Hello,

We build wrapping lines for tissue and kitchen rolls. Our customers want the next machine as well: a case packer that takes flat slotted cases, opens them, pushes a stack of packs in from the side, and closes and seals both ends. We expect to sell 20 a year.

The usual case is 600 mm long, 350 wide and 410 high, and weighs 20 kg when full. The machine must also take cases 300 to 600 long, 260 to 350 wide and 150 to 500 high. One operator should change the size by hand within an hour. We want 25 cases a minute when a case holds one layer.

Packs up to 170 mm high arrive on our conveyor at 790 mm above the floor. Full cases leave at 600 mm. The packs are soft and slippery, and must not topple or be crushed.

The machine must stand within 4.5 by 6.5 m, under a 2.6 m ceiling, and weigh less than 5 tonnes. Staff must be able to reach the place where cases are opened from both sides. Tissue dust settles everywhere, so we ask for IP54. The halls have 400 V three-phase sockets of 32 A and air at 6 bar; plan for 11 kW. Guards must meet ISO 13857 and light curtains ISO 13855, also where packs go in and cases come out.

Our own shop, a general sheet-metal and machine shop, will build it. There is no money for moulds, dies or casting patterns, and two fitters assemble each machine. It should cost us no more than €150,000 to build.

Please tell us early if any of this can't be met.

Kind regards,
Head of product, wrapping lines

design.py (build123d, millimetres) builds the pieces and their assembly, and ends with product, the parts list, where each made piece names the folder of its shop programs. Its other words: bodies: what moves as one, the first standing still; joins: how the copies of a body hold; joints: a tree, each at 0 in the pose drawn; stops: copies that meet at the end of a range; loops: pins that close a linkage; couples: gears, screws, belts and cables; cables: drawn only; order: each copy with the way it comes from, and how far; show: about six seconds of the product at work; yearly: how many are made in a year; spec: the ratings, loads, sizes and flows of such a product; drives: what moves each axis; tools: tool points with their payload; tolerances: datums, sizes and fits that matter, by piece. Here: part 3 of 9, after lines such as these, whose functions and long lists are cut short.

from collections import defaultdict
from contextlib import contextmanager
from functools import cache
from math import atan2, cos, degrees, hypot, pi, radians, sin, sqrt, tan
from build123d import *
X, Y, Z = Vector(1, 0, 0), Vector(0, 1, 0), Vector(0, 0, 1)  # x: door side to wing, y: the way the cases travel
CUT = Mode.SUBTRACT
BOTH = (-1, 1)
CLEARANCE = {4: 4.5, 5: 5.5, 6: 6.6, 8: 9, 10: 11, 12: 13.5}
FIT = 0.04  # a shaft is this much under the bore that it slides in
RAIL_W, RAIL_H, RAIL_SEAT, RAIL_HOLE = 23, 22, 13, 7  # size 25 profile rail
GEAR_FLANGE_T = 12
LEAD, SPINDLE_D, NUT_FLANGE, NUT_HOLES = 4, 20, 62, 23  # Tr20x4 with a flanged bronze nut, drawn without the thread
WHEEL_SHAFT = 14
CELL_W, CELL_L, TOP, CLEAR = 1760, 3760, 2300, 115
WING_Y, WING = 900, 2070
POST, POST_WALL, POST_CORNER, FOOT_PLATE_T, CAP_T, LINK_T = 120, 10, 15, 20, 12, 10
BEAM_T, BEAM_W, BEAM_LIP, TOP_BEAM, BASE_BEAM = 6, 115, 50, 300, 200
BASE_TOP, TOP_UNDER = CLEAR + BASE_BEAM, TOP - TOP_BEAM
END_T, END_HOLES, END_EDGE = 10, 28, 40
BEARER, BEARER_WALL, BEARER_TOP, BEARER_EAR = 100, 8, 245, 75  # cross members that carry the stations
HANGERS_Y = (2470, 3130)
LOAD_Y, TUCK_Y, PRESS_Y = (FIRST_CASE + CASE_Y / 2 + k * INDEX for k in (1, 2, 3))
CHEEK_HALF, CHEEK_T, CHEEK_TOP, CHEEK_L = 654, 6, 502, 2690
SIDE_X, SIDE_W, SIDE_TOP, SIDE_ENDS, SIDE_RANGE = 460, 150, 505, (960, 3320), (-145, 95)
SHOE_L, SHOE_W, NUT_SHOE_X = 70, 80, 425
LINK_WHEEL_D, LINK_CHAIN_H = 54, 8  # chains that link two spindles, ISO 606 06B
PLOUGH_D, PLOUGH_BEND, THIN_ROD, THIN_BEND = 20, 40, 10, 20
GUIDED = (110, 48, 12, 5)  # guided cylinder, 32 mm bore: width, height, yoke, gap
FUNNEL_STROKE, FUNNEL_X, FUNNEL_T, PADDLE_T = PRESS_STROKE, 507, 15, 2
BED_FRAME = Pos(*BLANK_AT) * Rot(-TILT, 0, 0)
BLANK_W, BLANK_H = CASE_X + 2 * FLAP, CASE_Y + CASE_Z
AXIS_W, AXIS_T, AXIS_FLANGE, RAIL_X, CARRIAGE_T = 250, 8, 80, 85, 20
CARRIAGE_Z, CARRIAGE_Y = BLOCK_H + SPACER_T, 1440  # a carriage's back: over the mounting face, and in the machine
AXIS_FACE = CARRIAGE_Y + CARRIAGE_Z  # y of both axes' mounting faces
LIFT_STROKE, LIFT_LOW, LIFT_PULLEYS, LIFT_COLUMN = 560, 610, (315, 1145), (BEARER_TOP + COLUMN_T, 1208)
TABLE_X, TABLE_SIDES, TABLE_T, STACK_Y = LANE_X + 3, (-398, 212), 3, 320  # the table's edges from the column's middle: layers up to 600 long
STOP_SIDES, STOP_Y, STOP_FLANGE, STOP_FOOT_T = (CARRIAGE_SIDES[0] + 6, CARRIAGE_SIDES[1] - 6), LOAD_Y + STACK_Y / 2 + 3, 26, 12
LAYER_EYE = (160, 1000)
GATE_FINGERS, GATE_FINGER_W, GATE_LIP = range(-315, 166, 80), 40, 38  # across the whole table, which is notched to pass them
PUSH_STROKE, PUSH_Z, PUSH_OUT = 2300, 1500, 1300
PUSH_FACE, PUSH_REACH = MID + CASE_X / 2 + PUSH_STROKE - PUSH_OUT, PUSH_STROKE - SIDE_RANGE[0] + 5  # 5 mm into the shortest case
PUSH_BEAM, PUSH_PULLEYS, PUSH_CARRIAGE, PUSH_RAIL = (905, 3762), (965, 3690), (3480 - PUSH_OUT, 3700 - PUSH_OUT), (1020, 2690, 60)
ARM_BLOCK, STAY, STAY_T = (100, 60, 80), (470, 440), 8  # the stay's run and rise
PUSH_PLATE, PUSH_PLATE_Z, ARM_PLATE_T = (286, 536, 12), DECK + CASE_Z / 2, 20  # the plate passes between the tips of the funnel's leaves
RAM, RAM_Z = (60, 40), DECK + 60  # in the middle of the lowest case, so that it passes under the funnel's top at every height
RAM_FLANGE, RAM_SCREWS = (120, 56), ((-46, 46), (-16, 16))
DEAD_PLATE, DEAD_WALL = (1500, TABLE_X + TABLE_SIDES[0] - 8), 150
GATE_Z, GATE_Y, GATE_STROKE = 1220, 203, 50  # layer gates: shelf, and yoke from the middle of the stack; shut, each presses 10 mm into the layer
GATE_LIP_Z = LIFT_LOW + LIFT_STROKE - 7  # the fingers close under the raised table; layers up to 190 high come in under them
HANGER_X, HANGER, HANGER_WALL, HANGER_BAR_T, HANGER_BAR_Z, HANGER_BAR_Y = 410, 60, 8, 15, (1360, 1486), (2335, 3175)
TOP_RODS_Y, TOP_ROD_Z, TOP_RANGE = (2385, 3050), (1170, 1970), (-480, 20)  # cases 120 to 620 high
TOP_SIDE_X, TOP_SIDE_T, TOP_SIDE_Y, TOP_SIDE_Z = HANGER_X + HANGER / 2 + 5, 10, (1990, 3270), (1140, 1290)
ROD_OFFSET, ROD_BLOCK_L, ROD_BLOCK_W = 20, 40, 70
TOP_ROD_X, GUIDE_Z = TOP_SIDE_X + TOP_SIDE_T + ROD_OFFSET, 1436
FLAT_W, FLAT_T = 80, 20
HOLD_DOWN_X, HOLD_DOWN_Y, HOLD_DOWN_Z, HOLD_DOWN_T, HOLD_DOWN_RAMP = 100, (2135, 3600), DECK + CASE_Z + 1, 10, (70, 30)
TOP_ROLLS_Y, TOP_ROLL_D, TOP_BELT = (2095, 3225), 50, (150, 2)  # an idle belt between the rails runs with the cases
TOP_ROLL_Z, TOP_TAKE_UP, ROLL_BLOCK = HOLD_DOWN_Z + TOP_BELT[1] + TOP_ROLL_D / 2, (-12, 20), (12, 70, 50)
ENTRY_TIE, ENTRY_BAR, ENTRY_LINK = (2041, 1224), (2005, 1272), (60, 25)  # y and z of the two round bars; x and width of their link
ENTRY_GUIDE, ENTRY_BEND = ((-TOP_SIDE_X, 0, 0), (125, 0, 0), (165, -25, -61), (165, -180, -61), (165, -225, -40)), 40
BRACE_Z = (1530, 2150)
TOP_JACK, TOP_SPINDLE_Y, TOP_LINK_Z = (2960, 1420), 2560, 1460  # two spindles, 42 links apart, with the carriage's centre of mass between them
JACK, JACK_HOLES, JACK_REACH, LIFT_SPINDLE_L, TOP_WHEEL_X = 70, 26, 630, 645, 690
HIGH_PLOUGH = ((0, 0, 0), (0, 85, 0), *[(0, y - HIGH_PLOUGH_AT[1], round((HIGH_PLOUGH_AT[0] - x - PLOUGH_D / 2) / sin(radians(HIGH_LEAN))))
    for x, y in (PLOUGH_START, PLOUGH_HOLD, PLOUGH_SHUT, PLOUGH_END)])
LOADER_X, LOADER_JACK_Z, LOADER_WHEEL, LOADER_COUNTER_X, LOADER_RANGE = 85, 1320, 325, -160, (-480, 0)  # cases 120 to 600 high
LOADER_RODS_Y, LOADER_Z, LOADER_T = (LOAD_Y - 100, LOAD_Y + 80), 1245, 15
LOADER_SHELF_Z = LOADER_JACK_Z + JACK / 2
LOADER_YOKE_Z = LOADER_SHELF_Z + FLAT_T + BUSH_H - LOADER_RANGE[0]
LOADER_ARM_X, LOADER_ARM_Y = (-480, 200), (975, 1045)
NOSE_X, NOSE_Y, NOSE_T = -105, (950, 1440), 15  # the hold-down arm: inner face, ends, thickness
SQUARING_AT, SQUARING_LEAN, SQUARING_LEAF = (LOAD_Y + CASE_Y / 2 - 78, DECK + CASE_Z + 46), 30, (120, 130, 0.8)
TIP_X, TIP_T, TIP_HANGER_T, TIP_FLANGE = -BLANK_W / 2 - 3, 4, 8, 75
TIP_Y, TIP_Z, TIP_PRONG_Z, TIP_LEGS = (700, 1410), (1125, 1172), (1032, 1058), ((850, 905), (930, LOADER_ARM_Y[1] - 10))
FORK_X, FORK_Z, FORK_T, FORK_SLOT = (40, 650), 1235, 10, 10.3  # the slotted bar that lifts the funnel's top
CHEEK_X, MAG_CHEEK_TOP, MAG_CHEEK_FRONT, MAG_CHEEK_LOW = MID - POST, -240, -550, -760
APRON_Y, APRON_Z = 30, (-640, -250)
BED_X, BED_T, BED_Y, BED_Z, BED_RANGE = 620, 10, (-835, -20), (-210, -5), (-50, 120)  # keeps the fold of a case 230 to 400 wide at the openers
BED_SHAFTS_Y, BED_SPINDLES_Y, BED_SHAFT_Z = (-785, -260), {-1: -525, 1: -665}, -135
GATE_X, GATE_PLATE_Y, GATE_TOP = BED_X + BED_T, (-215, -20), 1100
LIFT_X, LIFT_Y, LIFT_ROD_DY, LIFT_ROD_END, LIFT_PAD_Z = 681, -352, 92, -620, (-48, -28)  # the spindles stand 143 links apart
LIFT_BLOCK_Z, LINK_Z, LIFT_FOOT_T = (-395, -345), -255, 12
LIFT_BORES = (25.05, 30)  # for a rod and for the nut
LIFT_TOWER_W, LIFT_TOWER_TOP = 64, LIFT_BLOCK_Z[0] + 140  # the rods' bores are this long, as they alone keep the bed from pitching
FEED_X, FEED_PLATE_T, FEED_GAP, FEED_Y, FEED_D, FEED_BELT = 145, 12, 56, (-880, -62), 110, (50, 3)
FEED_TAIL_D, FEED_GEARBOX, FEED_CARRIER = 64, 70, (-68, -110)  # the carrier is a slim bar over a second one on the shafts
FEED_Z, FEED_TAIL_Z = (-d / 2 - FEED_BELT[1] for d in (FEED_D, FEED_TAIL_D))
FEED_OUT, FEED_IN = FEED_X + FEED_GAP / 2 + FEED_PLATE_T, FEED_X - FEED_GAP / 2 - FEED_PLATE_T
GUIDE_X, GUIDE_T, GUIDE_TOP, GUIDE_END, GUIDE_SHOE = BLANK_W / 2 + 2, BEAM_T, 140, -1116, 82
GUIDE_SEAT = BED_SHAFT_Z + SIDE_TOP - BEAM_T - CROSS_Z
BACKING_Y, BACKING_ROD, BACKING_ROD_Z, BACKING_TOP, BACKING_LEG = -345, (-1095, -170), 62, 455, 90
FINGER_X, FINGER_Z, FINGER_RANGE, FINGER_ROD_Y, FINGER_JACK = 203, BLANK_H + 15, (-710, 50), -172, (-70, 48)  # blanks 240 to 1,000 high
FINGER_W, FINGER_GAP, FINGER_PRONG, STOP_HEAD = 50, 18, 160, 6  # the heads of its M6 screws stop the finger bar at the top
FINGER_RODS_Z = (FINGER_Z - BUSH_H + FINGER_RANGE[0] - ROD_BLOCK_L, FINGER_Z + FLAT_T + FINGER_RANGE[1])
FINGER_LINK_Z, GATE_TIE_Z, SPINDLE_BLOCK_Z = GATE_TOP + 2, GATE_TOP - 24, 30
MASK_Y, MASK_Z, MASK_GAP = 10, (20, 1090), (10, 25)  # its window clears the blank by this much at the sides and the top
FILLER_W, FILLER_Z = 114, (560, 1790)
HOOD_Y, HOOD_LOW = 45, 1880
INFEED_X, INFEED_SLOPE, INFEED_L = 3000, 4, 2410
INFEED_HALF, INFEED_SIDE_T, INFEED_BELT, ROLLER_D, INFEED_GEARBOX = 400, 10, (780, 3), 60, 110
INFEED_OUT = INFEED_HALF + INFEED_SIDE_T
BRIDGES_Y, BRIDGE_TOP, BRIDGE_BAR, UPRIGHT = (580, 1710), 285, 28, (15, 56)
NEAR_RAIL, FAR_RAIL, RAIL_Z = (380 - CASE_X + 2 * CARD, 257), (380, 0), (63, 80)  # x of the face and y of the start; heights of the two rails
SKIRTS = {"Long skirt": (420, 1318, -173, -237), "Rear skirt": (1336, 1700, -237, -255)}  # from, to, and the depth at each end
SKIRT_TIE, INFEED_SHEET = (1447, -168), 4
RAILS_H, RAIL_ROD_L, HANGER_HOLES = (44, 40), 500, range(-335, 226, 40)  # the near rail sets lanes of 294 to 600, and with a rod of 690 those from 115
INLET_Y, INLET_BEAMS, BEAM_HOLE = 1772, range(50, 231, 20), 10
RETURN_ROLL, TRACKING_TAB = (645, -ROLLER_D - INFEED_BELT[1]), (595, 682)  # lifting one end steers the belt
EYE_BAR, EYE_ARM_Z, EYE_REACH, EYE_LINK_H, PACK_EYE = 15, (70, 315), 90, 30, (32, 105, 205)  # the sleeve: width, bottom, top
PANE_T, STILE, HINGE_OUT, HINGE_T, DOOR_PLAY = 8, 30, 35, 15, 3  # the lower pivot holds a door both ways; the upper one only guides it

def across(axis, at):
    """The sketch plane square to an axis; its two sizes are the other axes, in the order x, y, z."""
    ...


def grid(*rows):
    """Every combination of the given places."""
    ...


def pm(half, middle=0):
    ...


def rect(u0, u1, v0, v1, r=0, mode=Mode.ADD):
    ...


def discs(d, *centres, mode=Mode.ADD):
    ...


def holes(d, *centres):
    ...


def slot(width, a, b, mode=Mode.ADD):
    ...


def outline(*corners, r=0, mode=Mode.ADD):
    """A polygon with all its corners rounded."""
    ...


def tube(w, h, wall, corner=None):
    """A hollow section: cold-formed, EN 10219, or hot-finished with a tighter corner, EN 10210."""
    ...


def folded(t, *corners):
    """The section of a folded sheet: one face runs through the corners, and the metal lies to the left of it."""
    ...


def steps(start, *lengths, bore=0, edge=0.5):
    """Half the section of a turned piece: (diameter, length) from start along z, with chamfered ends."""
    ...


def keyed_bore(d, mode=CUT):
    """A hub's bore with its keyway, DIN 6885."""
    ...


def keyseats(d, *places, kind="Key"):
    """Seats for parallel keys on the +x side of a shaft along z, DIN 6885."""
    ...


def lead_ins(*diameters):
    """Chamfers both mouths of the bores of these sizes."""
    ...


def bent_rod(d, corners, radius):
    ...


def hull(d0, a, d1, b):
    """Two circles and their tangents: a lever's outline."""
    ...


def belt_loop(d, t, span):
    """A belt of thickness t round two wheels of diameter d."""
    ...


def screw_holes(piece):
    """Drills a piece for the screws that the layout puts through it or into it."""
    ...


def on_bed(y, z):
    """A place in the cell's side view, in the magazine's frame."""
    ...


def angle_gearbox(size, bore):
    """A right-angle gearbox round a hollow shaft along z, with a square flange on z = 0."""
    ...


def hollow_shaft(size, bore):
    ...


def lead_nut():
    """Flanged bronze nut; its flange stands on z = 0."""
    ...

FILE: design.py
@cache
def make_pack_stop():
    # Stops each layer across the table's whole width, and backs the stack
    with BuildPart() as part:
        left, right = STOP_SIDES
        with BuildSketch(across(Z, STOP_FOOT_T)):
            folded(TABLE_T, (left, STOP_FLANGE), (left, 0), (right, 0), (right, STOP_FLANGE))
        extrude(amount=GATE_LIP_Z - 8 - BEARER_TOP - STOP_FOOT_T, dir=Z)
        with BuildSketch(across(Y, 0)):
            discs(14, (LAYER_EYE[0], LAYER_EYE[1] - BEARER_TOP))
        extrude(amount=TABLE_T, dir=Y, mode=CUT)
        screw_holes("Pack stop")
    return part.part


@cache
def make_pack_stop_foot():
    # Welded under the pack stop
    with BuildPart() as part:
        with BuildSketch(across(Z, 0)):
            rect(STOP_SIDES[0] - 5, STOP_SIDES[1] + 5, -80, STOP_FLANGE + 5, 5)
        extrude(amount=STOP_FOOT_T, dir=Z)
        screw_holes("Pack stop foot")
    return part.part


@cache
def make_pusher_carriage():
    # Runs on the pusher's blocks
    with BuildPart() as part:
        with BuildSketch(across(Z, 0)):
            rect(*pm(AXIS_W / 2 - 10), *PUSH_CARRIAGE, 4)
        extrude(amount=CARRIAGE_T, dir=Z)
        screw_holes("Pusher carriage")
    return part.part


@cache
def make_pusher_arm():
    # Hangs the ram from the carriage
    with BuildPart() as part:
        face, top = CARRIAGE_Y - LOAD_Y, PUSH_Z - RAM_Z + 115
        with BuildSketch(across(X, 0)):
            outline(*grid(pm(62), -RAM_FLANGE[1] / 2), (75, top - 290), (face, top - 230), (face, top), (face - 90, top), (-75, top - 230), r=10)
        extrude(amount=ARM_PLATE_T, dir=X)
        screw_holes("Pusher arm")
    return part.part


@cache
def make_arm_block():
    # Braces the arm on the face of its carriage
    with BuildPart() as part:
        with BuildSketch(across(X, -ARM_BLOCK[0])):
            rect(-ARM_BLOCK[1], 0, *pm(ARM_BLOCK[2] / 2))
        extrude(amount=ARM_BLOCK[0], dir=X)
        screw_holes("Arm block")
    return part.part


@cache
def make_ram():
    # Reaches through the funnel into the case
    with BuildPart() as part:
        with BuildSketch(across(X, END_T)):
            tube(*RAM, 4)
        extrude(amount=PUSH_CARRIAGE[1] - PUSH_FACE - PUSH_PLATE[2] - 2 * END_T, dir=X)
    return part.part


@cache
def make_ram_flange():
    # Welded to each end of the ram
    with BuildPart() as part:
        with BuildSketch(across(X, 0)):
            RectangleRounded(*RAM_FLANGE, 10)
            holes(12)
        extrude(amount=END_T, dir=X)
        screw_holes("Ram flange")
    return part.part


@cache
def make_pusher_plate():
    # Format part that pushes the stack
    with BuildPart() as part:
        with BuildSketch(across(X, 0)):
            RectangleRounded(*PUSH_PLATE[:2], 12)
        extrude(amount=PUSH_PLATE[2], dir=X)
        screw_holes("Pusher plate")
    return part.part


@cache
def make_dead_plate():
    # Trough from the lift to the funnel
    with BuildPart() as part:
        with BuildSketch(across(X, DEAD_PLATE[0])):
            folded(TABLE_T, *[(side * (STACK_Y / 2 + 7), z - TABLE_T) for side, z in ((-1, DEAD_WALL), (-1, 0), (1, 0), (1, DEAD_WALL))])
        extrude(amount=DEAD_PLATE[1] - DEAD_PLATE[0], dir=X)
    return part.part


@cache
def make_dead_plate_stand():
    # Welded under the dead plate
    with BuildPart() as part:
        with BuildSketch(across(Y, -150)):
            folded(BEAM_T, (-40, 0), (30, 0), (30, LIFT_LOW - TABLE_T - BEARER_TOP - BEAM_T), (100, LIFT_LOW - TABLE_T - BEARER_TOP - BEAM_T))
        extrude(amount=300, dir=Y)
        with BuildSketch(across(X, 20)):
            rect(-90, 90, 70, 290, 30)
        extrude(amount=20, dir=X, mode=CUT)
        screw_holes("Dead plate stand")
    return part.part


@cache
def make_layer_gate():
    # Clamps the raised layer from the side, with seven fingers under it
    with BuildPart() as part:
        lip, half = GATE_LIP_Z - GATE_Z, GATE_FINGER_W / 2
        with BuildSketch(across(Y, GATE_FINGERS[0] - half)):
            folded(TABLE_T, (0, GUIDED[1] - lip), (0, lip), (GATE_LIP, lip))
        extrude(amount=GATE_FINGERS[-1] - GATE_FINGERS[0] + GATE_FINGER_W, dir=Y)
        with BuildSketch(across(X, 0)):
            for a, b in zip(GATE_FINGERS, GATE_FINGERS[1:]):
                rect(a + half, b - half, lip - 20, lip + 22, 5)
        extrude(amount=GATE_LIP, dir=X, mode=CUT)
        screw_holes("Layer gate")
    return part.part


@cache
def make_wing_cross_bar():
    """Bar over the infeed, between the wing's front posts."""
    with BuildPart() as part:
        with BuildSketch(across(X, POST / 2)):
            folded(BEAM_T, (100, 0), (-BEAM_T, 0), (-BEAM_T, -50))
        extrude(amount=WING - POST, dir=X)
        with BuildSketch(across(Z, -3 * BEAM_T)):
            rect(0, POST + 5, -BEAM_T - 1, 110)
            rect(WING - POST - RAIL_H - 5, WING, -BEAM_T - 1, 110)
        extrude(amount=4 * BEAM_T, dir=Z, mode=CUT)
        screw_holes("Wing cross bar")
    return part.part


def rod_block(bore):
    """A block round a rod along z, with its back on x = 0."""
    with BuildSketch(across(Z, 0)) as section:
        rect(0, 2 * ROD_OFFSET, *pm(ROD_BLOCK_W / 2), 3)
        holes(bore, (ROD_OFFSET, 0))
    extrude(section.sketch, amount=ROD_BLOCK_L, dir=Z)
    lead_ins(bore)


def jack_input(length):
    """Input shaft of a screw jack along z, with the handwheel's stub."""
    with BuildSketch(Plane.XZ) as section:
        steps(SPINDLE_D / 2 + 0.5, (20 - FIT, length - SPINDLE_D / 2 - 0.5), (WHEEL_SHAFT - FIT, 34))
    revolve(section.sketch, axis=Axis.Z)
    keyseats(WHEEL_SHAFT, length + 17)


def jack_spindle(length):
    with BuildSketch(Plane.XZ) as section:
        steps(-20, (SPINDLE_D - FIT, length + 20))
    revolve(section.sketch, axis=Axis.Z)


@cache
def make_hanger():
    """Upright that carries the upper carriage's guides."""
    with BuildPart() as part:
        with BuildSketch(across(Z, HANGER_BAR_Z[0])):
            tube(HANGER, HANGER, HANGER_WALL)
        extrude(amount=TOP - HANGER_BAR_Z[0], dir=Z)
        screw_holes("Hanger")
    return part.part


@cache
def make_hanger_bar():
    """Joins two hangers and carries the guides."""
    with BuildPart() as part:
        with BuildSketch(across(X, 0)):
            rect(*HANGER_BAR_Y, *HANGER_BAR_Z, 6)
            holes(22, TOP_JACK)
        extrude(amount=HANGER_BAR_T, dir=X)
        screw_holes("Hanger bar")
    return part.part


@cache
def make_brace():
    """Diagonal between two hangers."""
    with BuildPart() as part:
        with BuildSketch(across(X, 0)):
            slot(26, *zip(HANGERS_Y, BRACE_Z))
        extrude(amount=6, dir=X)
        screw_holes("Brace")
    return part.part


@cache
def make_jack_shelf():
    """Carries the upper carriage's screw jack."""
    with BuildPart() as part:
        with BuildSketch(across(X, -HANGER_X - HANGER / 2)):
            rect(*pm(50), -FLAT_T, 0)
        extrude(amount=2 * HANGER_X + HANGER, dir=X)
        screw_holes("Jack shelf")
    return part.part


@cache
def make_rod_guide():
    """A 20 mm rod slides in it."""
    with BuildPart() as part:
        rod_block(20.05)
        screw_holes("Rod guide")
    return part.part


@cache
def make_rod_clamp():
    """Holds a 20 mm rod against a plate."""
    with BuildPart() as part:
        rod_block(20)
        screw_holes("Rod clamp")
    return part.part


@cache
def make_carriage_rod():
    """Upright guide rod of the upper carriage."""
    with BuildPart() as part:
        with BuildSketch(Plane.XZ):
            steps(TOP_ROD_Z[0], (20 - FIT, TOP_ROD_Z[1] - TOP_ROD_Z[0]), edge=1)
        revolve(axis=Axis.Z)
        screw_holes("Carriage rod")
    return part.part


@cache
def make_carriage_side():
    """Side plate of the upper carriage."""
    with BuildPart() as part:
        with BuildSketch(across(X, 0)):
            rect(*TOP_SIDE_Y, *TOP_SIDE_Z, 8)
            slot(CLEARANCE[10], *[(TOP_ROLLS_Y[0] + y, TOP_ROLL_Z) for y in TOP_TAKE_UP], CUT)
            holes(26, (TOP_ROLLS_Y[1], TOP_ROLL_Z))
        extrude(amount=TOP_SIDE_T, dir=X)
        screw_holes("Carriage side")
    return part.part


@cache
def make_roller_block():
    """Holds an end of the entry roller or of the infeed's return roller; a screw pushes it along."""
    with BuildPart() as part:
        thick, length, height = ROLL_BLOCK
        with BuildSketch(across(Z, 0)):
            RectangleRounded(length, height, 3)
        extrude(amount=thick, dir=Z)
        screw_holes("Roller block")
    return part.part


@cache
def make_carriage_cross_bar():
    """Carries the hold-down rails between the side plates."""
    with BuildPart() as part:
        with BuildSketch(across(X, -TOP_SIDE_X)):
            rect(*pm(FLAT_W / 2), -FLAT_T, 0)
        extrude(amount=2 * TOP_SIDE_X, dir=X)
        screw_holes("Carriage cross bar")
    return part.part


@cache
def make_carriage_top_bar():
    """Joins the tops of two guide rods."""
    with BuildPart() as part:
        with BuildSketch(across(X, -TOP_ROD_X - 20)):
            rect(-20, 20, 0, FLAT_T)
        extrude(amount=2 * TOP_ROD_X + 40, dir=X)
        screw_holes("Carriage top bar")
    return part.part


@cache
def make_carriage_yoke():
    """Carries the two spindles' nuts between the top bars."""
    with BuildPart() as part:
        with BuildSketch(across(Z, 0)):
            rect(*pm(FLAT_W / 2), TOP_RODS_Y[0] - 20, TOP_RODS_Y[1] + 20, 6)
            holes(31, (0, TOP_JACK[0]), (0, TOP_SPINDLE_Y))
        extrude(amount=FLAT_T, dir=Z)
        screw_holes("Carriage yoke")
    return part.part


@cache
def make_entry_roller():
    """Rolls the case's top and its top flaps level, and turns the top belt."""
    with BuildPart() as part:
        with BuildSketch(Plane.XZ):
            steps(1 - TOP_SIDE_X, (TOP_ROLL_D, 2 * TOP_SIDE_X - 2), bore=25.1)
        revolve(axis=Axis.Z)
    return part.part


@cache
def make_exit_drum():
    """Rear drum of the top belt; its journals run in the carriage's end bearings."""
    with BuildPart() as part:
        half, journal = HOLD_DOWN_X - 8, TOP_SIDE_X + 58 - HOLD_DOWN_X
        with BuildSketch(Plane.XZ):
            steps(-half - journal, (20 - FIT, journal), (TOP_ROLL_D, 2 * half), (20 - FIT, journal), edge=1)
        revolve(axis=Axis.Z)
    return part.part


@cache
def make_top_belt():
    # Lies on the cases' tops
    with BuildPart() as part:
        with BuildSketch(across(Z, -TOP_BELT[0] / 2)):
            belt_loop(TOP_ROLL_D, TOP_BELT[1], TOP_ROLLS_Y[1] - TOP_ROLLS_Y[0])
        extrude(amount=TOP_BELT[0], dir=Z)
    return part.part


@cache
def make_entry_tie():
    """Round cross member at the upper carriage's entry; the entry roller runs on a second one."""
    with BuildPart() as part:
        with BuildSketch(Plane.XZ):
            steps(-TOP_SIDE_X, (25, 2 * TOP_SIDE_X), edge=1)
        revolve(axis=Axis.Z)
        screw_holes("Entry tie")
    return part.part


@cache
def make_entry_guide():
    """Round bar that curves down to a runner, which holds the case's top while the tuckers work."""
    with BuildPart() as part:
        bent_rod(20, ENTRY_GUIDE, ENTRY_BEND)
        screw_holes("Entry guide")
    return part.part


@cache
def make_entry_link():
    """Carries the entry guide on the round cross member."""
    with BuildPart() as part:
        reach = (Vector(ENTRY_BAR) - Vector(ENTRY_TIE)).length
        with BuildSketch(across(Z, 0)):
            slot(42, (0, 0), (reach, 0))
            holes(25.2)
            holes(20.2, (reach, 0))
        extrude(amount=ENTRY_LINK[1], dir=Z)
        screw_holes("Entry link")
    return part.part


@cache
def make_top_rail():
    """Holds the cases down from the guns to the outlet."""
    with BuildPart() as part:
        (start, end), (run, rise), low, top = HOLD_DOWN_Y, HOLD_DOWN_RAMP, HOLD_DOWN_Z, TOP_SIDE_Z[1] - FLAT_T
        with BuildSketch(across(X, -HOLD_DOWN_T / 2)):
            outline((start, low + rise), (start + run, low), (end, low), (end, top), (start, top), r=8)
            holes(26, (TOP_ROLLS_Y[1], TOP_ROLL_Z))
        extrude(amount=HOLD_DOWN_T, dir=X)
        screw_holes("Top rail")
    return part.part


@cache
def make_loader_shelf():
    # Carries the loader head under the pusher beam's end
    with BuildPart() as part:
        with BuildSketch(across(Z, LOADER_SHELF_Z)):
            rect(-55, 55, LOADER_RODS_Y[0] - 35, AXIS_FACE + AXIS_FLANGE, 8)
            holes(26, *grid(0, (LOAD_Y, *LOADER_RODS_Y)))
        extrude(amount=FLAT_T, dir=Z)
        screw_holes("Loader shelf")
    return part.part


@cache
def make_loader_jack_input():
    """Shaft from the loader's handwheel to its jack."""
    with BuildPart() as part:
        jack_input(LOADER_WHEEL)
    return part.part


@cache
def make_wheel_arm():
    """Reaches from under the loader's jack to the bearing and counter of its handwheel."""
    with BuildPart() as part:
        reach = LOADER_X - LOADER_COUNTER_X
        with BuildSketch(across(X, -LOADER_T)):
            rect(*pm(JACK / 2), reach + 25 - LOADER_WHEEL, reach + JACK / 2, 5)
        extrude(amount=LOADER_T, dir=X)
        screw_holes("Wheel arm")
    return part.part


@cache
def make_loader_yoke():
    # Joins the loader head's rods to the jack's nut
    with BuildPart() as part:
        with BuildSketch(across(Z, LOADER_YOKE_Z)):
            rect(-35, 35, LOADER_RODS_Y[0] - 18, LOADER_RODS_Y[1] + 18, 8)
            holes(31, (0, LOAD_Y))
        extrude(amount=FLAT_T, dir=Z)
        screw_holes("Loader yoke")
    return part.part


@cache
def make_loader_frame():
    """Level plate of the loader head; its slot sets the tip guides to the width of the blank."""
    with BuildPart() as part:
        (left, right), (front, back), end, x = LOADER_ARM_X, LOADER_ARM_Y, LOADER_RODS_Y[1] + 20, NOSE_X - NOSE_T / 2
        with BuildSketch(across(Z, LOADER_Z)):
            outline((left, front), (right, front), (right, back), (LOADER_X + 23, back + 80), (LOADER_X + 23, end), (LOADER_X - 21, end), (LOADER_X - 21, back),
                (x + 20, back), (x + 20, LOAD_Y - 50), (x - 20, LOAD_Y - 50), (x - 20, back), (left, back), r=8)
            slot(CLEARANCE[10], *grid((left + 22, x - 40), (front + back) / 2), CUT)
        extrude(amount=LOADER_T, dir=Z)
        screw_holes("Loader frame")
    return part.part


@cache
def make_funnel_fork():
    # Lifts the funnel's top wherever the funnel stands
    with BuildPart() as part:
        with BuildSketch(across(Y, LOADER_ARM_Y[0] - FORK_T)):
            rect(*FORK_X, FORK_Z - 24, LOADER_Z + LOADER_T + 4, 6)
            slot(FORK_SLOT, (FUNNEL_X + SIDE_RANGE[0] - FUNNEL_STROKE, FORK_Z), (FORK_X[1] - 18, FORK_Z), CUT)
        extrude(amount=FORK_T, dir=Y)
        screw_holes("Funnel fork")
    return part.part


@cache
def make_tip_hanger():
    """Hangs the tip guide from the loader frame; its prong is a second, lower guide."""
    with BuildPart() as part:
        (front, left), (right, back) = TIP_LEGS
        with BuildSketch(across(Y, TIP_Y[0])):
            folded(TIP_HANGER_T, (0, TIP_PRONG_Z[0]), (0, LOADER_Z - TIP_HANGER_T), (TIP_FLANGE, LOADER_Z - TIP_HANGER_T))
        extrude(amount=back - TIP_Y[0], dir=Y)
        with BuildSketch(across(X, -TIP_HANGER_T)):
            rect(TIP_Y[0] - 10, front, TIP_PRONG_Z[1], LOADER_Z + 10, 5)
            rect(left, right, TIP_PRONG_Z[0] - 10, TIP_Z[0], 5)
            rect(left, right, TIP_Z[1], LOADER_Z - 35, 5)
        extrude(amount=TIP_FLANGE + TIP_HANGER_T, dir=X, mode=CUT)
        screw_holes("Tip hanger")
    return part.part


@cache
def make_tip_guide():
    """Leads the tips of the near flaps into the loader."""
    with BuildPart() as part:
        with BuildSketch(across(Z, TIP_Z[0])):
            folded(TIP_T, (-20, TIP_Y[0]), (0, TIP_Y[0] + 70), (0, TIP_Y[1]))
        extrude(amount=TIP_Z[1] - TIP_Z[0], dir=Z)
        screw_holes("Tip guide")
    return part.part


@cache
def make_hold_down_arm():
    """Holds the case down while it is loaded."""
    with BuildPart() as part:
        (start, end), (run, rise), y = NOSE_Y, HOLD_DOWN_RAMP, SQUARING_AT[0]
        with BuildSketch(across(X, -NOSE_T)):
            outline((start, HOLD_DOWN_Z + rise), (start + run, HOLD_DOWN_Z), (end, HOLD_DOWN_Z), (end, LOADER_Z + 33), (y - 30, LOADER_Z + 33), (y - 45, LOADER_Z),
                (start, LOADER_Z), r=5)
        extrude(amount=NOSE_T, dir=X)
        screw_holes("Hold down arm")
    return part.part


@cache
def make_squaring_bar():
    # Carries the squaring leaf on the hold-down arm
    with BuildPart() as part:
        with BuildSketch(across(X, NOSE_X)):
            rect(-15, 15, 0, FLAT_T)
        extrude(amount=SQUARING_LEAF[0] / 2 - NOSE_X, dir=X)
        screw_holes("Squaring bar")
    return part.part


@cache
def make_squaring_leaf():
    # Holds the empty case's top edge square against its spring-back; the full case lifts it by 12 mm
    with BuildPart() as part:
        with BuildSketch(across(Z, -SQUARING_LEAF[2])):
            rect(*pm(SQUARING_LEAF[0] / 2), -15, SQUARING_LEAF[1] - 15, 6)
        extrude(amount=SQUARING_LEAF[2], dir=Z)
        screw_holes("Squaring leaf")
    return part.part


@cache
def make_high_plough():
    # Folds a top flap down, and holds it shut
    with BuildPart() as part:
        bent_rod(PLOUGH_D, HIGH_PLOUGH, PLOUGH_BEND)
    return part.part


@cache
def make_jack_housing():
    """Gearbox of a screw jack: the spindle leaves along z, the input along -x."""
    with BuildPart() as part:
        with BuildSketch(across(Z, -JACK / 2)):
            RectangleRounded(JACK, JACK, 5)
        extrude(amount=JACK, dir=Z)
        with BuildSketch(across(Z, -22)):
            discs(20.1)
        extrude(amount=JACK, dir=Z, mode=CUT)
        with BuildSketch(across(X, -JACK)):
            discs(20.1)
        extrude(amount=JACK, dir=X, mode=CUT)
        screw_holes("Jack housing")
    return part.part


@cache
def make_jack_nut():
    """Nut of a screw jack."""
    with BuildPart() as part:
        lead_nut()
        screw_holes("Jack nut")
    return part.part


@cache
def make_top_jack_input():
    """Input shaft of the upper carriage's jack."""
    with BuildPart() as part:
        jack_input(TOP_WHEEL_X)
    return part.part


@cache
def make_jack_spindle():
    """Lead screw of the jack of the bed, the upper carriage or the loader head."""
    with BuildPart() as part:
        jack_spindle(JACK_REACH)
    return part.part


@cache
def make_top_link_chain():
    # Chain between the upper carriage's spindles, drawn as a band
    with BuildPart() as part:
        with BuildSketch(across(Z, 0)):
            belt_loop(LINK_WHEEL_D, LINK_CHAIN_H, TOP_JACK[0] - TOP_SPINDLE_Y)
        extrude(amount=9, dir=Z)
    return part.part


def magazine_cheek(side):
    with BuildSketch(across(Z, MAG_CHEEK_LOW)) as section:
        folded(CHEEK_T, *[(side * x, y) for x, y in ((CHEEK_X - 55, MAG_CHEEK_FRONT), (CHEEK_X, MAG_CHEEK_FRONT), (CHEEK_X, 400))][::side])
    extrude(section.sketch, amount=MAG_CHEEK_TOP - MAG_CHEEK_LOW, dir=Z)
    with BuildSketch(across(X, -CHEEK_X)) as section:
        outline((MAG_CHEEK_FRONT + 45, MAG_CHEEK_LOW), (-140, -693), on_bed(-105, 79), on_bed(-3, CLEAR), on_bed(-3, BASE_TOP + 5),
            on_bed(POST - 15, BASE_TOP + 5), on_bed(POST - 15, 520), (420, -200), (420, MAG_CHEEK_LOW))
    extrude(section.sketch, amount=2 * CHEEK_X, dir=X, mode=CUT)


def blank_guide(side):
    """A stepped sheet: its upper face guides the blanks, its foot lies on the shoes outside the feed belts."""
    corners = ((GUIDE_T, GUIDE_TOP), (GUIDE_T, GUIDE_T + 4), (GUIDE_SHOE - 23, GUIDE_T + 4), (GUIDE_SHOE - 23, GUIDE_SEAT + GUIDE_T),
        (GUIDE_SHOE + SHOE_L / 2 - 2, GUIDE_SEAT + GUIDE_T))
    with BuildSketch(across(Y, GUIDE_END)) as section:
        folded(GUIDE_T, *[(side * x, z) for x, z in corners][::-side])
    extrude(section.sketch, amount=-12 - GUIDE_END, dir=Y)
    with BuildSketch(across(X, -150)) as section:
        rect(-135, 0, -80, 28)
        discs(9, *grid(range(-1065, -620, 222), 38))
    extrude(section.sketch, amount=300, dir=X, mode=CUT)


def gate_guide(side):
    with BuildSketch(across(Z, 30)) as section:
        folded(3, *[(side * x, y) for x, y in ((GUIDE_T, -125), (GUIDE_T, -4), (124, -4))][::-side])
    extrude(section.sketch, amount=900, dir=Z)
    with BuildSketch(across(X, -20)) as section:
        rect(-130, -16, 830, 940)
        discs(11, *grid(-60, (310, 490)))
    extrude(section.sketch, amount=40, dir=X, mode=CUT)


def backing_plate(side):
    with BuildSketch(across(Z, 32)) as section:
        folded(5, *[(side * x, y) for x, y in ((-70, BACKING_LEG / 2), (GUIDE_T + 37, BACKING_LEG / 2), (GUIDE_T + 37, -BACKING_LEG / 2))][::side])
    extrude(section.sketch, amount=BACKING_TOP - 32, dir=Z)
    with BuildSketch(across(Y, BACKING_LEG / 2 - 14)) as section:
        rect(-80, 80, 0, GUIDE_TOP + 8)
    extrude(section.sketch, amount=25, dir=Y, mode=CUT)


def filler_panel(side):
    with BuildSketch(across(Z, FILLER_Z[0])) as section:
        folded(2, *[(side * x, y) for x, y in ((0, 70), (0, 0), (-FILLER_W, 0), (-FILLER_W, -320))][::-side])
    extrude(section.sketch, amount=FILLER_Z[1] - FILLER_Z[0], dir=Z)
    edge = [tuple((BED_FRAME * Pos(0, GATE_PLATE_Y[1] - 12, z)).position)[1:] for z in (-400, 1090)]
    with BuildSketch(across(X, -FILLER_W - 5)) as section:
        outline(*edge, (-400, edge[1][1]), (-400, edge[0][1]))
        discs(9, *grid(-23, (655, 1155, 1655)))
        discs(14, (-105, 1080), (-145, 1080))
        slot(11, (-55, 1063), (-22, 1063))
    extrude(section.sketch, amount=2 * FILLER_W + 10, dir=X, mode=CUT)


def ac_motor(size, d, length):
    """A three-phase motor on an angle gearbox, with its fan cowl and terminal box."""
    middle, start = (0, GEAR_FLANGE_T + size / 2), size / 2 + 50
    with BuildSketch(across(Y, start)) as section:
        discs(d - 6, middle)
    extrude(section.sketch, amount=length - 50, dir=Y)
    with BuildSketch(across(Y, start + length - 50)) as section:
        discs(d, middle)
    extrude(section.sketch, amount=50, dir=Y)
    with BuildSketch(across(Z, middle[1])) as section:
        rect(-32, 32, start + 15, start + 90, 6)
    extrude(section.sketch, amount=d / 2 + 32, dir=Z)


@cache
def make_near_magazine_cheek():
    """Carries the magazine from a front post."""
    with BuildPart() as part:
        magazine_cheek(-1)
        screw_holes("Near magazine cheek")
    return part.part


@cache
def make_far_magazine_cheek():
    """Carries the magazine from the other front post."""
    with BuildPart() as part:
        magazine_cheek(1)
        screw_holes("Far magazine cheek")
    return part.part


@cache
def make_magazine_tie():
    """Bar between the magazine's cheeks."""
    with BuildPart() as part:
        with BuildSketch(across(X, CHEEK_T - CHEEK_X)):
            Rectangle(30, 60)
        extrude(amount=2 * (CHEEK_X - CHEEK_T), dir=X)
        screw_holes("Magazine tie")
    return part.part


@cache
def make_magazine_apron():
    """Closes the cell under the magazine."""
    with BuildPart() as part:
        with BuildSketch(across(Z, APRON_Z[0])):
            folded(2, *[(side * (CHEEK_X - CHEEK_T), y) for side, y in ((1, APRON_Y - 40), (1, APRON_Y), (-1, APRON_Y), (-1, APRON_Y - 40))])
        extrude(amount=APRON_Z[1] - APRON_Z[0], dir=Z)
        screw_holes("Magazine apron")
    return part.part


@cache
def make_lift_block():
    """Guides the bed's rods in two towers, and holds its spindle nut between them."""
    with BuildPart() as part:
        with BuildSketch(across(Z, LIFT_BLOCK_Z[0])):
            rect(-38, CHEEK_X - CHEEK_T - LIFT_X, *pm(LIFT_ROD_DY + LIFT_TOWER_W / 2), 4)
            holes(LIFT_BORES[0], *grid(0, pm(LIFT_ROD_DY)))
            holes(LIFT_BORES[1])
        extrude(amount=LIFT_TOWER_TOP - LIFT_BLOCK_Z[0], dir=Z)
        with BuildSketch(across(Z, LIFT_BLOCK_Z[1])):
            rect(*pm(CHEEK_X - LIFT_X), *pm(LIFT_ROD_DY - LIFT_TOWER_W / 2))
        extrude(amount=LIFT_TOWER_TOP - LIFT_BLOCK_Z[1], dir=Z, mode=CUT)
        lead_ins(*LIFT_BORES)
        screw_holes("Lift block")
    return part.part


@cache
def make_feed_plate():
    """Side of a feed belt; the cross shafts pass through it, and its slot tensions the belt."""
    with BuildPart() as part:
        (upper, lower), nose, front, bottom = FEED_CARRIER, FEED_Y[0] - 75, BED_SHAFTS_Y[0] - 35, BED_SHAFT_Z - 35
        with BuildSketch(across(X, -FEED_PLATE_T / 2)):
            outline((0, -0.2), (FEED_Y[1], -0.2), (FEED_Y[1] - 50, -4), (nose, -4), (nose, upper), (front, upper), (front, bottom), (0, bottom), r=3)
            rect(BED_SHAFTS_Y[0] + 25, FEED_Y[1] - 130, lower, upper, 8, CUT)
            holes(30, *grid(BED_SHAFTS_Y, BED_SHAFT_Z))
            holes(26, (FEED_Y[1], FEED_Z), *grid(list(BED_SPINDLES_Y.values()), BED_SHAFT_Z))
            slot(9, (FEED_Y[0] - 12, FEED_TAIL_Z), (FEED_Y[0] + 8, FEED_TAIL_Z), CUT)
        extrude(amount=FEED_PLATE_T, dir=X)
        screw_holes("Feed plate")
    return part.part


@cache
def make_feed_bed():
    # Wear bar under a feed belt
    with BuildPart() as part:
        with BuildSketch(across(Y, FEED_Y[0] + 70)):
            rect(*pm(FEED_GAP / 2), -FEED_BELT[1] - 30.2, -FEED_BELT[1] - 0.2)
        extrude(amount=FEED_Y[1] - FEED_Y[0] - 140, dir=Y)
        screw_holes("Feed bed")
    return part.part


@cache
def make_feed_shaft():
    # Head shaft of the feed belts
    with BuildPart() as part:
        with BuildSketch(Plane.XZ):
            steps(-FEED_OUT - 40, (20 - FIT, 2 * FEED_OUT + 80), edge=1)
        revolve(axis=Axis.Z)
        keyseats(20, *pm(FEED_X), -FEED_IN + 50)
    return part.part


@cache
def make_feed_pulley():
    # Drives a feed belt
    with BuildPart() as part:
        with BuildSketch(across(Z, -26)):
            discs(FEED_D)
            keyed_bore(20)
        extrude(amount=52, dir=Z)
        screw_holes("Feed pulley")
    return part.part


@cache
def make_feed_idler():
    """Tail roller of a feed belt."""
    with BuildPart() as part:
        with BuildSketch(Plane.XZ):
            steps(-26, (FEED_TAIL_D, 52), bore=20.1)
        revolve(axis=Axis.Z)
    return part.part


@cache
def make_feed_idler_axle():
    # Its axle
    with BuildPart() as part:
        with BuildSketch(Plane.XZ):
            steps(-FEED_GAP / 2, (20, FEED_GAP))
        revolve(axis=Axis.Z)
        screw_holes("Feed idler axle")
    return part.part


@cache
def make_feed_belt():
    """The blanks stand on it."""
    with BuildPart() as part:
        for grow, mode in ((2 * FEED_BELT[1], Mode.ADD), (0, CUT)):
            with BuildSketch(across(Z, -FEED_BELT[0] / 2)):
                hull(FEED_TAIL_D + grow, (0, 0), FEED_D + grow, (FEED_Y[1] - FEED_Y[0], FEED_Z - FEED_TAIL_Z))
            extrude(amount=FEED_BELT[0], dir=Z, mode=mode)
    return part.part

@cache
def make_feed_gearmotor():
    """Drive of the feed belts."""
    with BuildPart() as part:
        angle_gearbox(FEED_GEARBOX, 20)
        ac_motor(FEED_GEARBOX, 90, 150)
        screw_holes("Feed gearmotor")
    return part.part


@cache
def make_feed_gearmotor_hub():
    # Its hollow output shaft
    with BuildPart() as part:
        hollow_shaft(FEED_GEARBOX, 20)
        screw_holes("Feed gearmotor hub")
    return part.part


@cache
def make_blank_lip():
    # Holds back the first blank's lower edge
    with BuildPart() as part:
        with BuildSketch(across(Y, 0)):
            rect(-10, 10, -60, 8, 4)
        extrude(amount=2, dir=Y)
        screw_holes("Blank lip")
    return part.part


@cache
def make_bed_shaft():
    """The blank guides slide on it."""
    with BuildPart() as part:
        with BuildSketch(Plane.XZ):
            steps(-BED_X, (30 - FIT, 2 * BED_X), edge=0.1)
        revolve(axis=Axis.Z)
        screw_holes("Bed shaft")
    return part.part


@cache
def make_guide_spindle():
    """Sets one blank guide."""
    with BuildPart() as part:
        with BuildSketch(Plane.XZ):
            steps(-GATE_X - 37, (SPINDLE_D - FIT, 2 * GATE_X + 74), (WHEEL_SHAFT - FIT, 34))
        revolve(axis=Axis.Z)
        keyseats(WHEEL_SHAFT, GATE_X + 54)
    return part.part


@cache
def make_lift_spindle():
    """Second lead screw of the bed or of the upper carriage."""
    with BuildPart() as part:
        with BuildSketch(Plane.XZ):
            steps(0, (SPINDLE_D - FIT, LIFT_SPINDLE_L))
        revolve(axis=Axis.Z)
    return part.part


@cache
def make_spindle_nut():
    """Nut of a magazine spindle."""
    with BuildPart() as part:
        lead_nut()
        screw_holes("Spindle nut")
    return part.part


@cache
def make_bed_side():
    """Side plate of the magazine's bed."""
    with BuildPart() as part:
        with BuildSketch(across(X, -BED_T / 2)):
            rect(*BED_Y, *BED_Z, 8)
            holes(26, *grid(list(BED_SPINDLES_Y.values()), BED_SHAFT_Z))
        extrude(amount=BED_T, dir=X)
        screw_holes("Bed side")
    return part.part


@cache
def make_near_blank_guide():
    """Guides the blanks on the door side."""
    with BuildPart() as part:
        blank_guide(-1)
        screw_holes("Near blank guide")
    return part.part


@cache
def make_far_blank_guide():
    """Guides the blanks on the wing side."""
    with BuildPart() as part:
        blank_guide(1)
        screw_holes("Far blank guide")
    return part.part


@cache
def make_near_gate_guide():
    """Upright guide beside the first blank."""
    with BuildPart() as part:
        gate_guide(-1)
        screw_holes("Near gate guide")
    return part.part


@cache
def make_far_gate_guide():
    """Upright guide on the wing side."""
    with BuildPart() as part:
        gate_guide(1)
        screw_holes("Far gate guide")
    return part.part


@cache
def make_backing_rod():
    """A backing plate slides on it."""
    with BuildPart() as part:
        with BuildSketch(Plane.XZ):
            steps(0, (12 - FIT, BACKING_ROD[1] - BACKING_ROD[0]))
        revolve(axis=Axis.Z)
    return part.part


@cache
def make_backing_rod_block():
    """Holds an end of a backing rod."""
    with BuildPart() as part:
        with BuildSketch(across(Y, -10)):
            rect(-16, 13, -24, 24, 3)
            holes(12)
        extrude(amount=20, dir=Y)
        lead_ins(12)
        screw_holes("Backing rod block")
    return part.part


@cache
def make_backing_slider():
    """Carries a backing plate along its rod."""
    with BuildPart() as part:
        with BuildSketch(across(Y, -28)):
            rect(-15.8, 21, -24, 24, 3)
            holes(12.05)
        extrude(amount=56, dir=Y)
        lead_ins(12.05)
        screw_holes("Backing slider")
    return part.part


@cache
def make_near_backing_plate():
    """Keeps the last blank upright."""
    with BuildPart() as part:
        backing_plate(-1)
        screw_holes("Near backing plate")
    return part.part


@cache
def make_far_backing_plate():
    """Keeps the last blank upright on the wing side."""
    with BuildPart() as part:
        backing_plate(1)
        screw_holes("Far backing plate")
    return part.part


@cache
def make_handle():
    """Handle of a backing plate."""
    with BuildPart() as part:
        bent_rod(14, ((0, 0, -90), (48, 0, -90), (48, 0, 90), (0, 0, 90)), 20)
        screw_holes("Handle")
    return part.part


@cache
def make_clamp_knob():
    """Clamps a slider on its rod."""
    with BuildPart() as part:
        with BuildSketch(Plane.XZ):
            steps(0, (8, 25), (16, 12), (32, 14))
        revolve(axis=Axis.Z)
    return part.part


@cache
def make_gate_plate():
    """Upright of the magazine's gate."""
    with BuildPart() as part:
        with BuildSketch(across(X, -BED_T / 2)):
            rect(*GATE_PLATE_Y, BED_Z[0], GATE_TOP, 6)
            holes(22, FINGER_JACK)
            slot(11, (-190, 358), (-130, 358), CUT)
            slot(11, (-190, 925), (-130, 925), CUT)
        extrude(amount=BED_T, dir=X)
        screw_holes("Gate plate")
    return part.part


@cache
def make_gate_tie():
    """Joins the tops of the gate plates."""
    with BuildPart() as part:
        with BuildSketch(across(X, -GATE_X)):
            Rectangle(20, 50)
        extrude(amount=2 * GATE_X, dir=X)
        screw_holes("Gate tie")
    return part.part


@cache
def make_gate_bar():
    """Thin bar across the front of the gate."""
    with BuildPart() as part:
        with BuildSketch(across(X, -GATE_X - 45)):
            rect(-15, 0, -10, 10)
        extrude(amount=2 * GATE_X + 90, dir=X)
        screw_holes("Gate bar")
    return part.part


@cache
def make_gate_mask():
    # Closes the gate round the blanks; a clear format part
    with BuildPart() as part:
        with BuildSketch(across(Y, MASK_Y)):
            rect(*pm(GATE_X + BED_T + 4), *MASK_Z, 6)
            rect(*pm(BLANK_W / 2 + MASK_GAP[0]), 0, BLANK_H + MASK_GAP[1], 10, CUT)
        extrude(amount=PANE_T, dir=Y)
        screw_holes("Gate mask")
    return part.part


@cache
def make_mask_bar():
    # Holds the mask clear of the guides
    with BuildPart() as part:
        with BuildSketch(across(Z, MASK_Z[0])):
            rect(*pm(BED_T / 2), GATE_PLATE_Y[1], MASK_Y)
        extrude(amount=MASK_Z[1] - MASK_Z[0], dir=Z)
        screw_holes("Mask bar")
    return part.part


@cache
def make_finger_rod():
    """The finger bar slides on it."""
    with BuildPart() as part:
        with BuildSketch(Plane.XZ):
            steps(FINGER_RODS_Z[0], (20 - FIT, FINGER_RODS_Z[1] + ROD_BLOCK_L - FINGER_RODS_Z[0]), edge=1)
        revolve(axis=Axis.Z)
    return part.part


@cache
def make_finger_bar():
    """Carries the fingers; a spindle at each end sets its height."""
    with BuildPart() as part:
        edge, y = GATE_X - 2, FINGER_ROD_Y
        half = [(edge, y - 36), (edge, -35), (edge - 68, -35), (edge - 68, y + 36), (edge - 90, y + 12)]
        with BuildSketch(across(Z, 0)):
            outline(*half, *[(-u, v) for u, v in half[::-1]], r=6)
            for side in BOTH:
                slot(22, (side * (edge - 18), y), (side * (edge + 9), y), CUT)
            holes(31, *grid(pm(GATE_X - JACK / 2), FINGER_JACK[0]))
        extrude(amount=FLAT_T, dir=Z)
        screw_holes("Finger bar")
    return part.part


@cache
def make_finger():
    """Forked retainer; its two hooked prongs hold back the first blank's upper edge."""
    with BuildPart() as part:
        with BuildSketch(across(X, -FINGER_W / 2)):
            folded(2, (2, -23), (2, 0), (FINGER_ROD_Y - 36, 0))
        extrude(amount=FINGER_W, dir=X)
        with BuildSketch(across(Z, 0)):
            slot(FINGER_GAP, (0, FINGER_GAP), (0, -FINGER_PRONG))
        extrude(amount=30, dir=-Z, mode=CUT)
        screw_holes("Finger")
    return part.part


@cache
def make_finger_jack_input():
    """Input shaft of the finger bar's jack."""
    with BuildPart() as part:
        jack_input(185)
    return part.part


@cache
def make_finger_jack_spindle():
    """Spindle of the finger bar's jack."""
    with BuildPart() as part:
        jack_spindle(FINGER_LINK_Z + 27 - FINGER_JACK[1])
    return part.part


@cache
def make_second_finger_spindle():
    """Lifts the finger bar's far end."""
    with BuildPart() as part:
        with BuildSketch(Plane.XZ):
            steps(SPINDLE_BLOCK_Z - 16, (SPINDLE_D - FIT, FINGER_LINK_Z + 43 - SPINDLE_BLOCK_Z))
        revolve(axis=Axis.Z)
        screw_holes("Second finger spindle")
    return part.part


@cache
def make_link_chain():
    # Links the two spindles of the side beams or of the finger bar
    with BuildPart() as part:
        with BuildSketch(across(Z, 0)):
            belt_loop(LINK_WHEEL_D, LINK_CHAIN_H, 2 * GATE_X - JACK)
        extrude(amount=9, dir=Z)
    return part.part


@cache
def make_spindle_block():
    """Plain bearing of a lead screw or of a handwheel's shaft."""
    with BuildPart() as part:
        with BuildSketch(across(Z, 0)):
            rect(0, JACK / 2 + ROD_OFFSET, *pm(ROD_BLOCK_W / 2), 3)
            holes(20.05, (JACK / 2, 0))
        extrude(amount=ROD_BLOCK_L, dir=Z)
        lead_ins(20.05)
        screw_holes("Spindle block")
    return part.part


@cache
def make_chain_rest():
    # Carries the finger bar's chain, level with the gate's tie
    with BuildPart() as part:
        with BuildSketch(across(Y, -66)):
            rect(-20, 20, -20, 0)
        extrude(amount=66, dir=Y)
        screw_holes("Chain rest")
    return part.part


@cache
def make_bed_jack_input():
    """Input shaft of the bed's jack."""
    with BuildPart() as part:
        jack_input(125)
    return part.part


@cache
def make_lift_foot():
    """Joins the lower ends of the bed's rods, and carries the spindle's lower bearing."""
    with BuildPart() as part:
        with BuildSketch(across(Z, LIFT_ROD_END - LIFT_FOOT_T)):
            rect(-32, 32, *pm(LIFT_ROD_DY + 20), 6)
            holes(26)
        extrude(amount=LIFT_FOOT_T, dir=Z)
        screw_holes("Lift foot")
    return part.part


@cache
def make_lift_pad():
    """Takes the bed's weight to its rods and spindle."""
    with BuildPart() as part:
        with BuildSketch(across(Z, LIFT_PAD_Z[0])):
            rect(GATE_X - LIFT_X, 40, *pm(LIFT_ROD_DY + 28), 4)
            holes(26)
        extrude(amount=FLAT_T, dir=Z)
        screw_holes("Lift pad")
    return part.part


@cache
def make_lift_rod():
    """Upright guide rod of the bed."""
    with BuildPart() as part:
        with BuildSketch(Plane.XZ):
            steps(LIFT_ROD_END, (25 - FIT, LIFT_PAD_Z[0] - LIFT_ROD_END), edge=1)
        revolve(axis=Axis.Z)
        screw_holes("Lift rod")
    return part.part


@cache
def make_bed_link_chain():
    # Chain between the bed's spindles, drawn as a band
    with BuildPart() as part:
        with BuildSketch(across(Z, 0)):
            belt_loop(LINK_WHEEL_D, LINK_CHAIN_H, 2 * LIFT_X)
        extrude(amount=9, dir=Z)
    return part.part


@cache
def make_chain_guide():
    # Carries both runs of the bed's chain
    with BuildPart() as part:
        ledge, top = LINK_Z - 0.3, BED_SHAFT_Z + 10
        half = [(18, top), (18, ledge), (45, ledge), (45, ledge - 18)]
        with BuildSketch(across(X, 0)):
            outline(*half, *[(-y, z) for y, z in half[::-1]], r=8)
        extrude(amount=12, dir=X)
        screw_holes("Chain guide")
    return part.part


@cache
def make_near_filler_panel():
    """Closes the wedge between a front post and the gate."""
    with BuildPart() as part:
        filler_panel(-1)
        screw_holes("Near filler panel")
    return part.part


@cache
def make_far_filler_panel():
    """The same on the wing side."""
    with BuildPart() as part:
        filler_panel(1)
        screw_holes("Far filler panel")
    return part.part


@cache
def make_gate_hood():
    """Closes the gap between the gate and the top beam."""
    with BuildPart() as part:
        with BuildSketch(across(X, POST + 15)):
            folded(2, (HOOD_Y + 55, TOP_UNDER), (HOOD_Y, TOP_UNDER), (HOOD_Y, HOOD_LOW))
        extrude(amount=CELL_W - 2 * POST - 30, dir=X)
        screw_holes("Gate hood")
    return part.part


def infeed_side(depth):
    head, tab = INFEED_L, INFEED_L - 102
    with BuildSketch(across(X, -INFEED_SIDE_T / 2)) as section:
        outline((-28, -45), (tab, -45), (tab, -115), (head + 30, -115), (head + 30, -75), (head + 74, -75), (head + 74, 75), (head - 80, 75), (head - 80, 28),
            (-28, 28), r=8)
        rect(*TRACKING_TAB, -depth, 0, 8)
        slot(CLEARANCE[10], *grid(RETURN_ROLL[0], pm(6, RETURN_ROLL[1])), CUT)
        holes(26, (head, 0))
        slot(11, (-8, 0), (14, 0), CUT)
    extrude(section.sketch, amount=INFEED_SIDE_T, dir=X)


def skirt(start, end, first, last):
    with BuildSketch(across(X, -INFEED_SHEET / 2)) as section:
        outline((start, -14), (end, -14), (end, last), (start, first), r=4)
    extrude(section.sketch, amount=INFEED_SHEET, dir=X)


@cache
def make_near_infeed_side():
    """Side of the infeed belt."""
    with BuildPart() as part:
        infeed_side(178)
        with BuildSketch(across(X, -INFEED_SIDE_T / 2)):
            rect(INFEED_L + 30, INFEED_L + 90, -130, 90)
        extrude(amount=INFEED_SIDE_T, dir=X, mode=CUT)
        screw_holes("Near infeed side")
    return part.part


@cache
def make_far_infeed_side():
    """Side of the infeed belt that carries the gearmotor."""
    with BuildPart() as part:
        infeed_side(90)
        screw_holes("Far infeed side")
    return part.part


@cache
def make_infeed_bed():
    # The belt slides on it
    with BuildPart() as part:
        with BuildSketch(across(Y, 50)):
            folded(INFEED_SHEET, *[(side * INFEED_HALF, z + ROLLER_D / 2 - 0.2) for side, z in ((1, -40), (1, 0), (-1, 0), (-1, -40))])
        extrude(amount=INFEED_L - 100, dir=Y)
        screw_holes("Infeed bed")
    return part.part


@cache
def make_infeed_drum():
    # Drives the infeed belt
    with BuildPart() as part:
        with BuildSketch(Plane.XZ):
            steps(-INFEED_OUT - 40, (20 - FIT, 55), (ROLLER_D, 2 * INFEED_HALF - 10), (20 - FIT, INFEED_GEARBOX + 50))
        revolve(axis=Axis.Z)
        keyseats(20, INFEED_OUT + 70)
    return part.part


@cache
def make_infeed_roller():
    """Tail roller of the infeed belt."""
    with BuildPart() as part:
        with BuildSketch(Plane.XZ):
            steps(5 - INFEED_HALF, (ROLLER_D, 2 * INFEED_HALF - 10), bore=25.1)
        revolve(axis=Axis.Z)
    return part.part


@cache
def make_infeed_axle():
    # Its axle
    with BuildPart() as part:
        with BuildSketch(Plane.XZ):
            steps(-INFEED_HALF, (25, 2 * INFEED_HALF))
        revolve(axis=Axis.Z)
        screw_holes("Infeed axle")
    return part.part


@cache
def make_infeed_belt():
    """Brings the packs."""
    with BuildPart() as part:
        with BuildSketch(across(Z, -INFEED_BELT[0] / 2)):
            belt_loop(ROLLER_D, INFEED_BELT[1], INFEED_L)
        extrude(amount=INFEED_BELT[0], dir=Z)
    return part.part


@cache
def make_tension_plate():
    """Draws the tail roller along its slot."""
    with BuildPart() as part:
        with BuildSketch(across(X, -3)):
            slot(46, (0, 0), (105, 0))
            for y in (56, 98):
                slot(9, (y - 12, 0), (y + 8, 0), CUT)
        extrude(amount=6, dir=X)
        screw_holes("Tension plate")
    return part.part


@cache
def make_infeed_gearmotor():
    # Drive of the infeed belt
    with BuildPart() as part:
        angle_gearbox(INFEED_GEARBOX, 20)
        ac_motor(INFEED_GEARBOX, 128, 210)
        screw_holes("Infeed gearmotor")
    return part.part


@cache
def make_infeed_gearmotor_hub():
    # Its hollow output shaft
    with BuildPart() as part:
        hollow_shaft(INFEED_GEARBOX, 20)
        screw_holes("Infeed gearmotor hub")
    return part.part


@cache
def make_long_skirt():
    """Guards the belt's return run; it is notched round the tracking block."""
    with BuildPart() as part:
        (start, end, first, last), (left, right) = SKIRTS["Long skirt"], TRACKING_TAB
        with BuildSketch(across(X, -INFEED_SHEET / 2)):
            outline((start, -14), (end, -14), (end, last), (right + 3, first), (right + 3, -40), (left - 5, -40), (left - 5, first - 7), (start, first - 3), r=4)
        extrude(amount=INFEED_SHEET, dir=X)
        screw_holes("Long skirt")
    return part.part


@cache
def make_rear_skirt():
    """Guards the return run next to the wing."""
    with BuildPart() as part:
        skirt(*SKIRTS["Rear skirt"])
        screw_holes("Rear skirt")
    return part.part


@cache
def make_skirt_tie():
    # Spacer between the rear skirts
    with BuildPart() as part:
        with BuildSketch(Plane.XZ):
            steps(INFEED_SHEET - INFEED_HALF, (30, 2 * (INFEED_HALF - INFEED_SHEET)))
        revolve(axis=Axis.Z)
        screw_holes("Skirt tie")
    return part.part


@cache
def make_skirt_cap():
    """Clamps a skirt to the spacer."""
    with BuildPart() as part:
        with BuildSketch(Plane.XZ):
            steps(0, (84, 10), (60, 20), edge=1)
        revolve(axis=Axis.Z)
        screw_holes("Skirt cap")
    return part.part


@cache
def make_bridge_upright():
    """Post of a bridge over the belt."""
    with BuildPart() as part:
        with BuildSketch(across(X, -UPRIGHT[0] / 2)):
            rect(*pm(UPRIGHT[1] / 2), -66, BRIDGE_TOP, 3)
            holes(16, (0, RAIL_Z[0] - 12))
        extrude(amount=UPRIGHT[0], dir=X)
        screw_holes("Bridge upright")
    return part.part


@cache
def make_bridge_bar():
    """Spans the belt."""
    with BuildPart() as part:
        with BuildSketch(across(X, -INFEED_OUT)):
            Rectangle(50, BRIDGE_BAR)
        extrude(amount=2 * INFEED_OUT, dir=X)
        screw_holes("Bridge bar")
    return part.part


def beam_holes(rail_z, height):
    """Lets the inlet curtain's beams through a rail of the lane."""
    with BuildSketch(across(X, 0)) as section:
        discs(BEAM_HOLE, *[(INLET_Y, z - rail_z) for z in INLET_BEAMS if abs(z - rail_z) < height / 2])
    extrude(section.sketch, amount=height, both=True, mode=CUT)


@cache
def make_near_rail():
    """Sets the width of the lane."""
    with BuildPart() as part:
        with BuildSketch(across(Y, NEAR_RAIL[1])):
            rect(-12, 0, *pm(RAILS_H[0] / 2))
        extrude(amount=INFEED_L - 40 - NEAR_RAIL[1], dir=Y)
        beam_holes(RAIL_Z[0], RAILS_H[0])
        screw_holes("Near rail")
    return part.part


@cache
def make_rail_rod():
    """Holds the near rail out from a bridge."""
    with BuildPart() as part:
        with BuildSketch(Plane.XZ):
            steps(0, (16 - FIT, RAIL_ROD_L))
        revolve(axis=Axis.Z)
        screw_holes("Rail rod")
    return part.part


@cache
def make_rail_hanger():
    # Hangs the near rail's head from the second bridge, at any width of lane
    with BuildPart() as part:
        low = RAIL_Z[0] - 22 - BRIDGE_TOP + 1.5 * BRIDGE_BAR + 1
        with BuildSketch(across(Y, -12)):
            outline((0, 16), (-112, 16), (-112, -20), (-30, low), (0, low), r=4)
            slot(9, (-95, 0), (-17, 0), CUT)
        extrude(amount=12, dir=Y)
        screw_holes("Rail hanger")
    return part.part


@cache
def make_far_rail():
    """Fixed side of the lane."""
    with BuildPart() as part:
        with BuildSketch(across(Y, FAR_RAIL[1])):
            Rectangle(INFEED_OUT - FAR_RAIL[0], RAILS_H[1])
        extrude(amount=INFEED_L - 100, dir=Y)
        beam_holes(RAIL_Z[1], RAILS_H[1])
        screw_holes("Far rail")
    return part.part


@cache
def make_rail_bracket():
    """Carries the far rail."""
    with BuildPart() as part:
        with BuildSketch(across(X, 0)):
            rect(-25, 25, -15, 108, 4)
        extrude(amount=8, dir=X)
        screw_holes("Rail bracket")
    return part.part


@cache
def make_eye_arm():
    """Square bar: the post or the stem of the sensor arm."""
    with BuildPart() as part:
        with BuildSketch(across(Z, EYE_ARM_Z[0])):
            Rectangle(EYE_BAR, EYE_BAR)
        extrude(amount=EYE_ARM_Z[1] - EYE_ARM_Z[0], dir=Z)
        screw_holes("Eye arm")
    return part.part


@cache
def make_eye_link():
    """Link of the sensor arm, with a knuckle on each post."""
    with BuildPart() as part:
        with BuildSketch(across(X, -10)):
            outline((-11, 0), (11, 0), (11, EYE_LINK_H - 14), (EYE_REACH - 11, EYE_LINK_H - 4), (EYE_REACH - 11, 0), (EYE_REACH + 11, 0),
                (EYE_REACH + 11, EYE_LINK_H + 10), (EYE_REACH - 11, EYE_LINK_H + 10), (11, EYE_LINK_H), (-11, EYE_LINK_H), r=2)
        extrude(amount=20, dir=X)
        screw_holes("Eye link")
    return part.part


@cache
def make_pack_eye():
    """Counts the packs."""
    with BuildPart() as part:
        width, low, top = PACK_EYE
        with BuildSketch(across(Z, low)):
            RectangleRounded(width, width, 3)
            Rectangle(EYE_BAR + 0.2, EYE_BAR + 0.2, mode=CUT)
        extrude(amount=top - low, dir=Z)
        screw_holes("Pack eye")
    return part.part
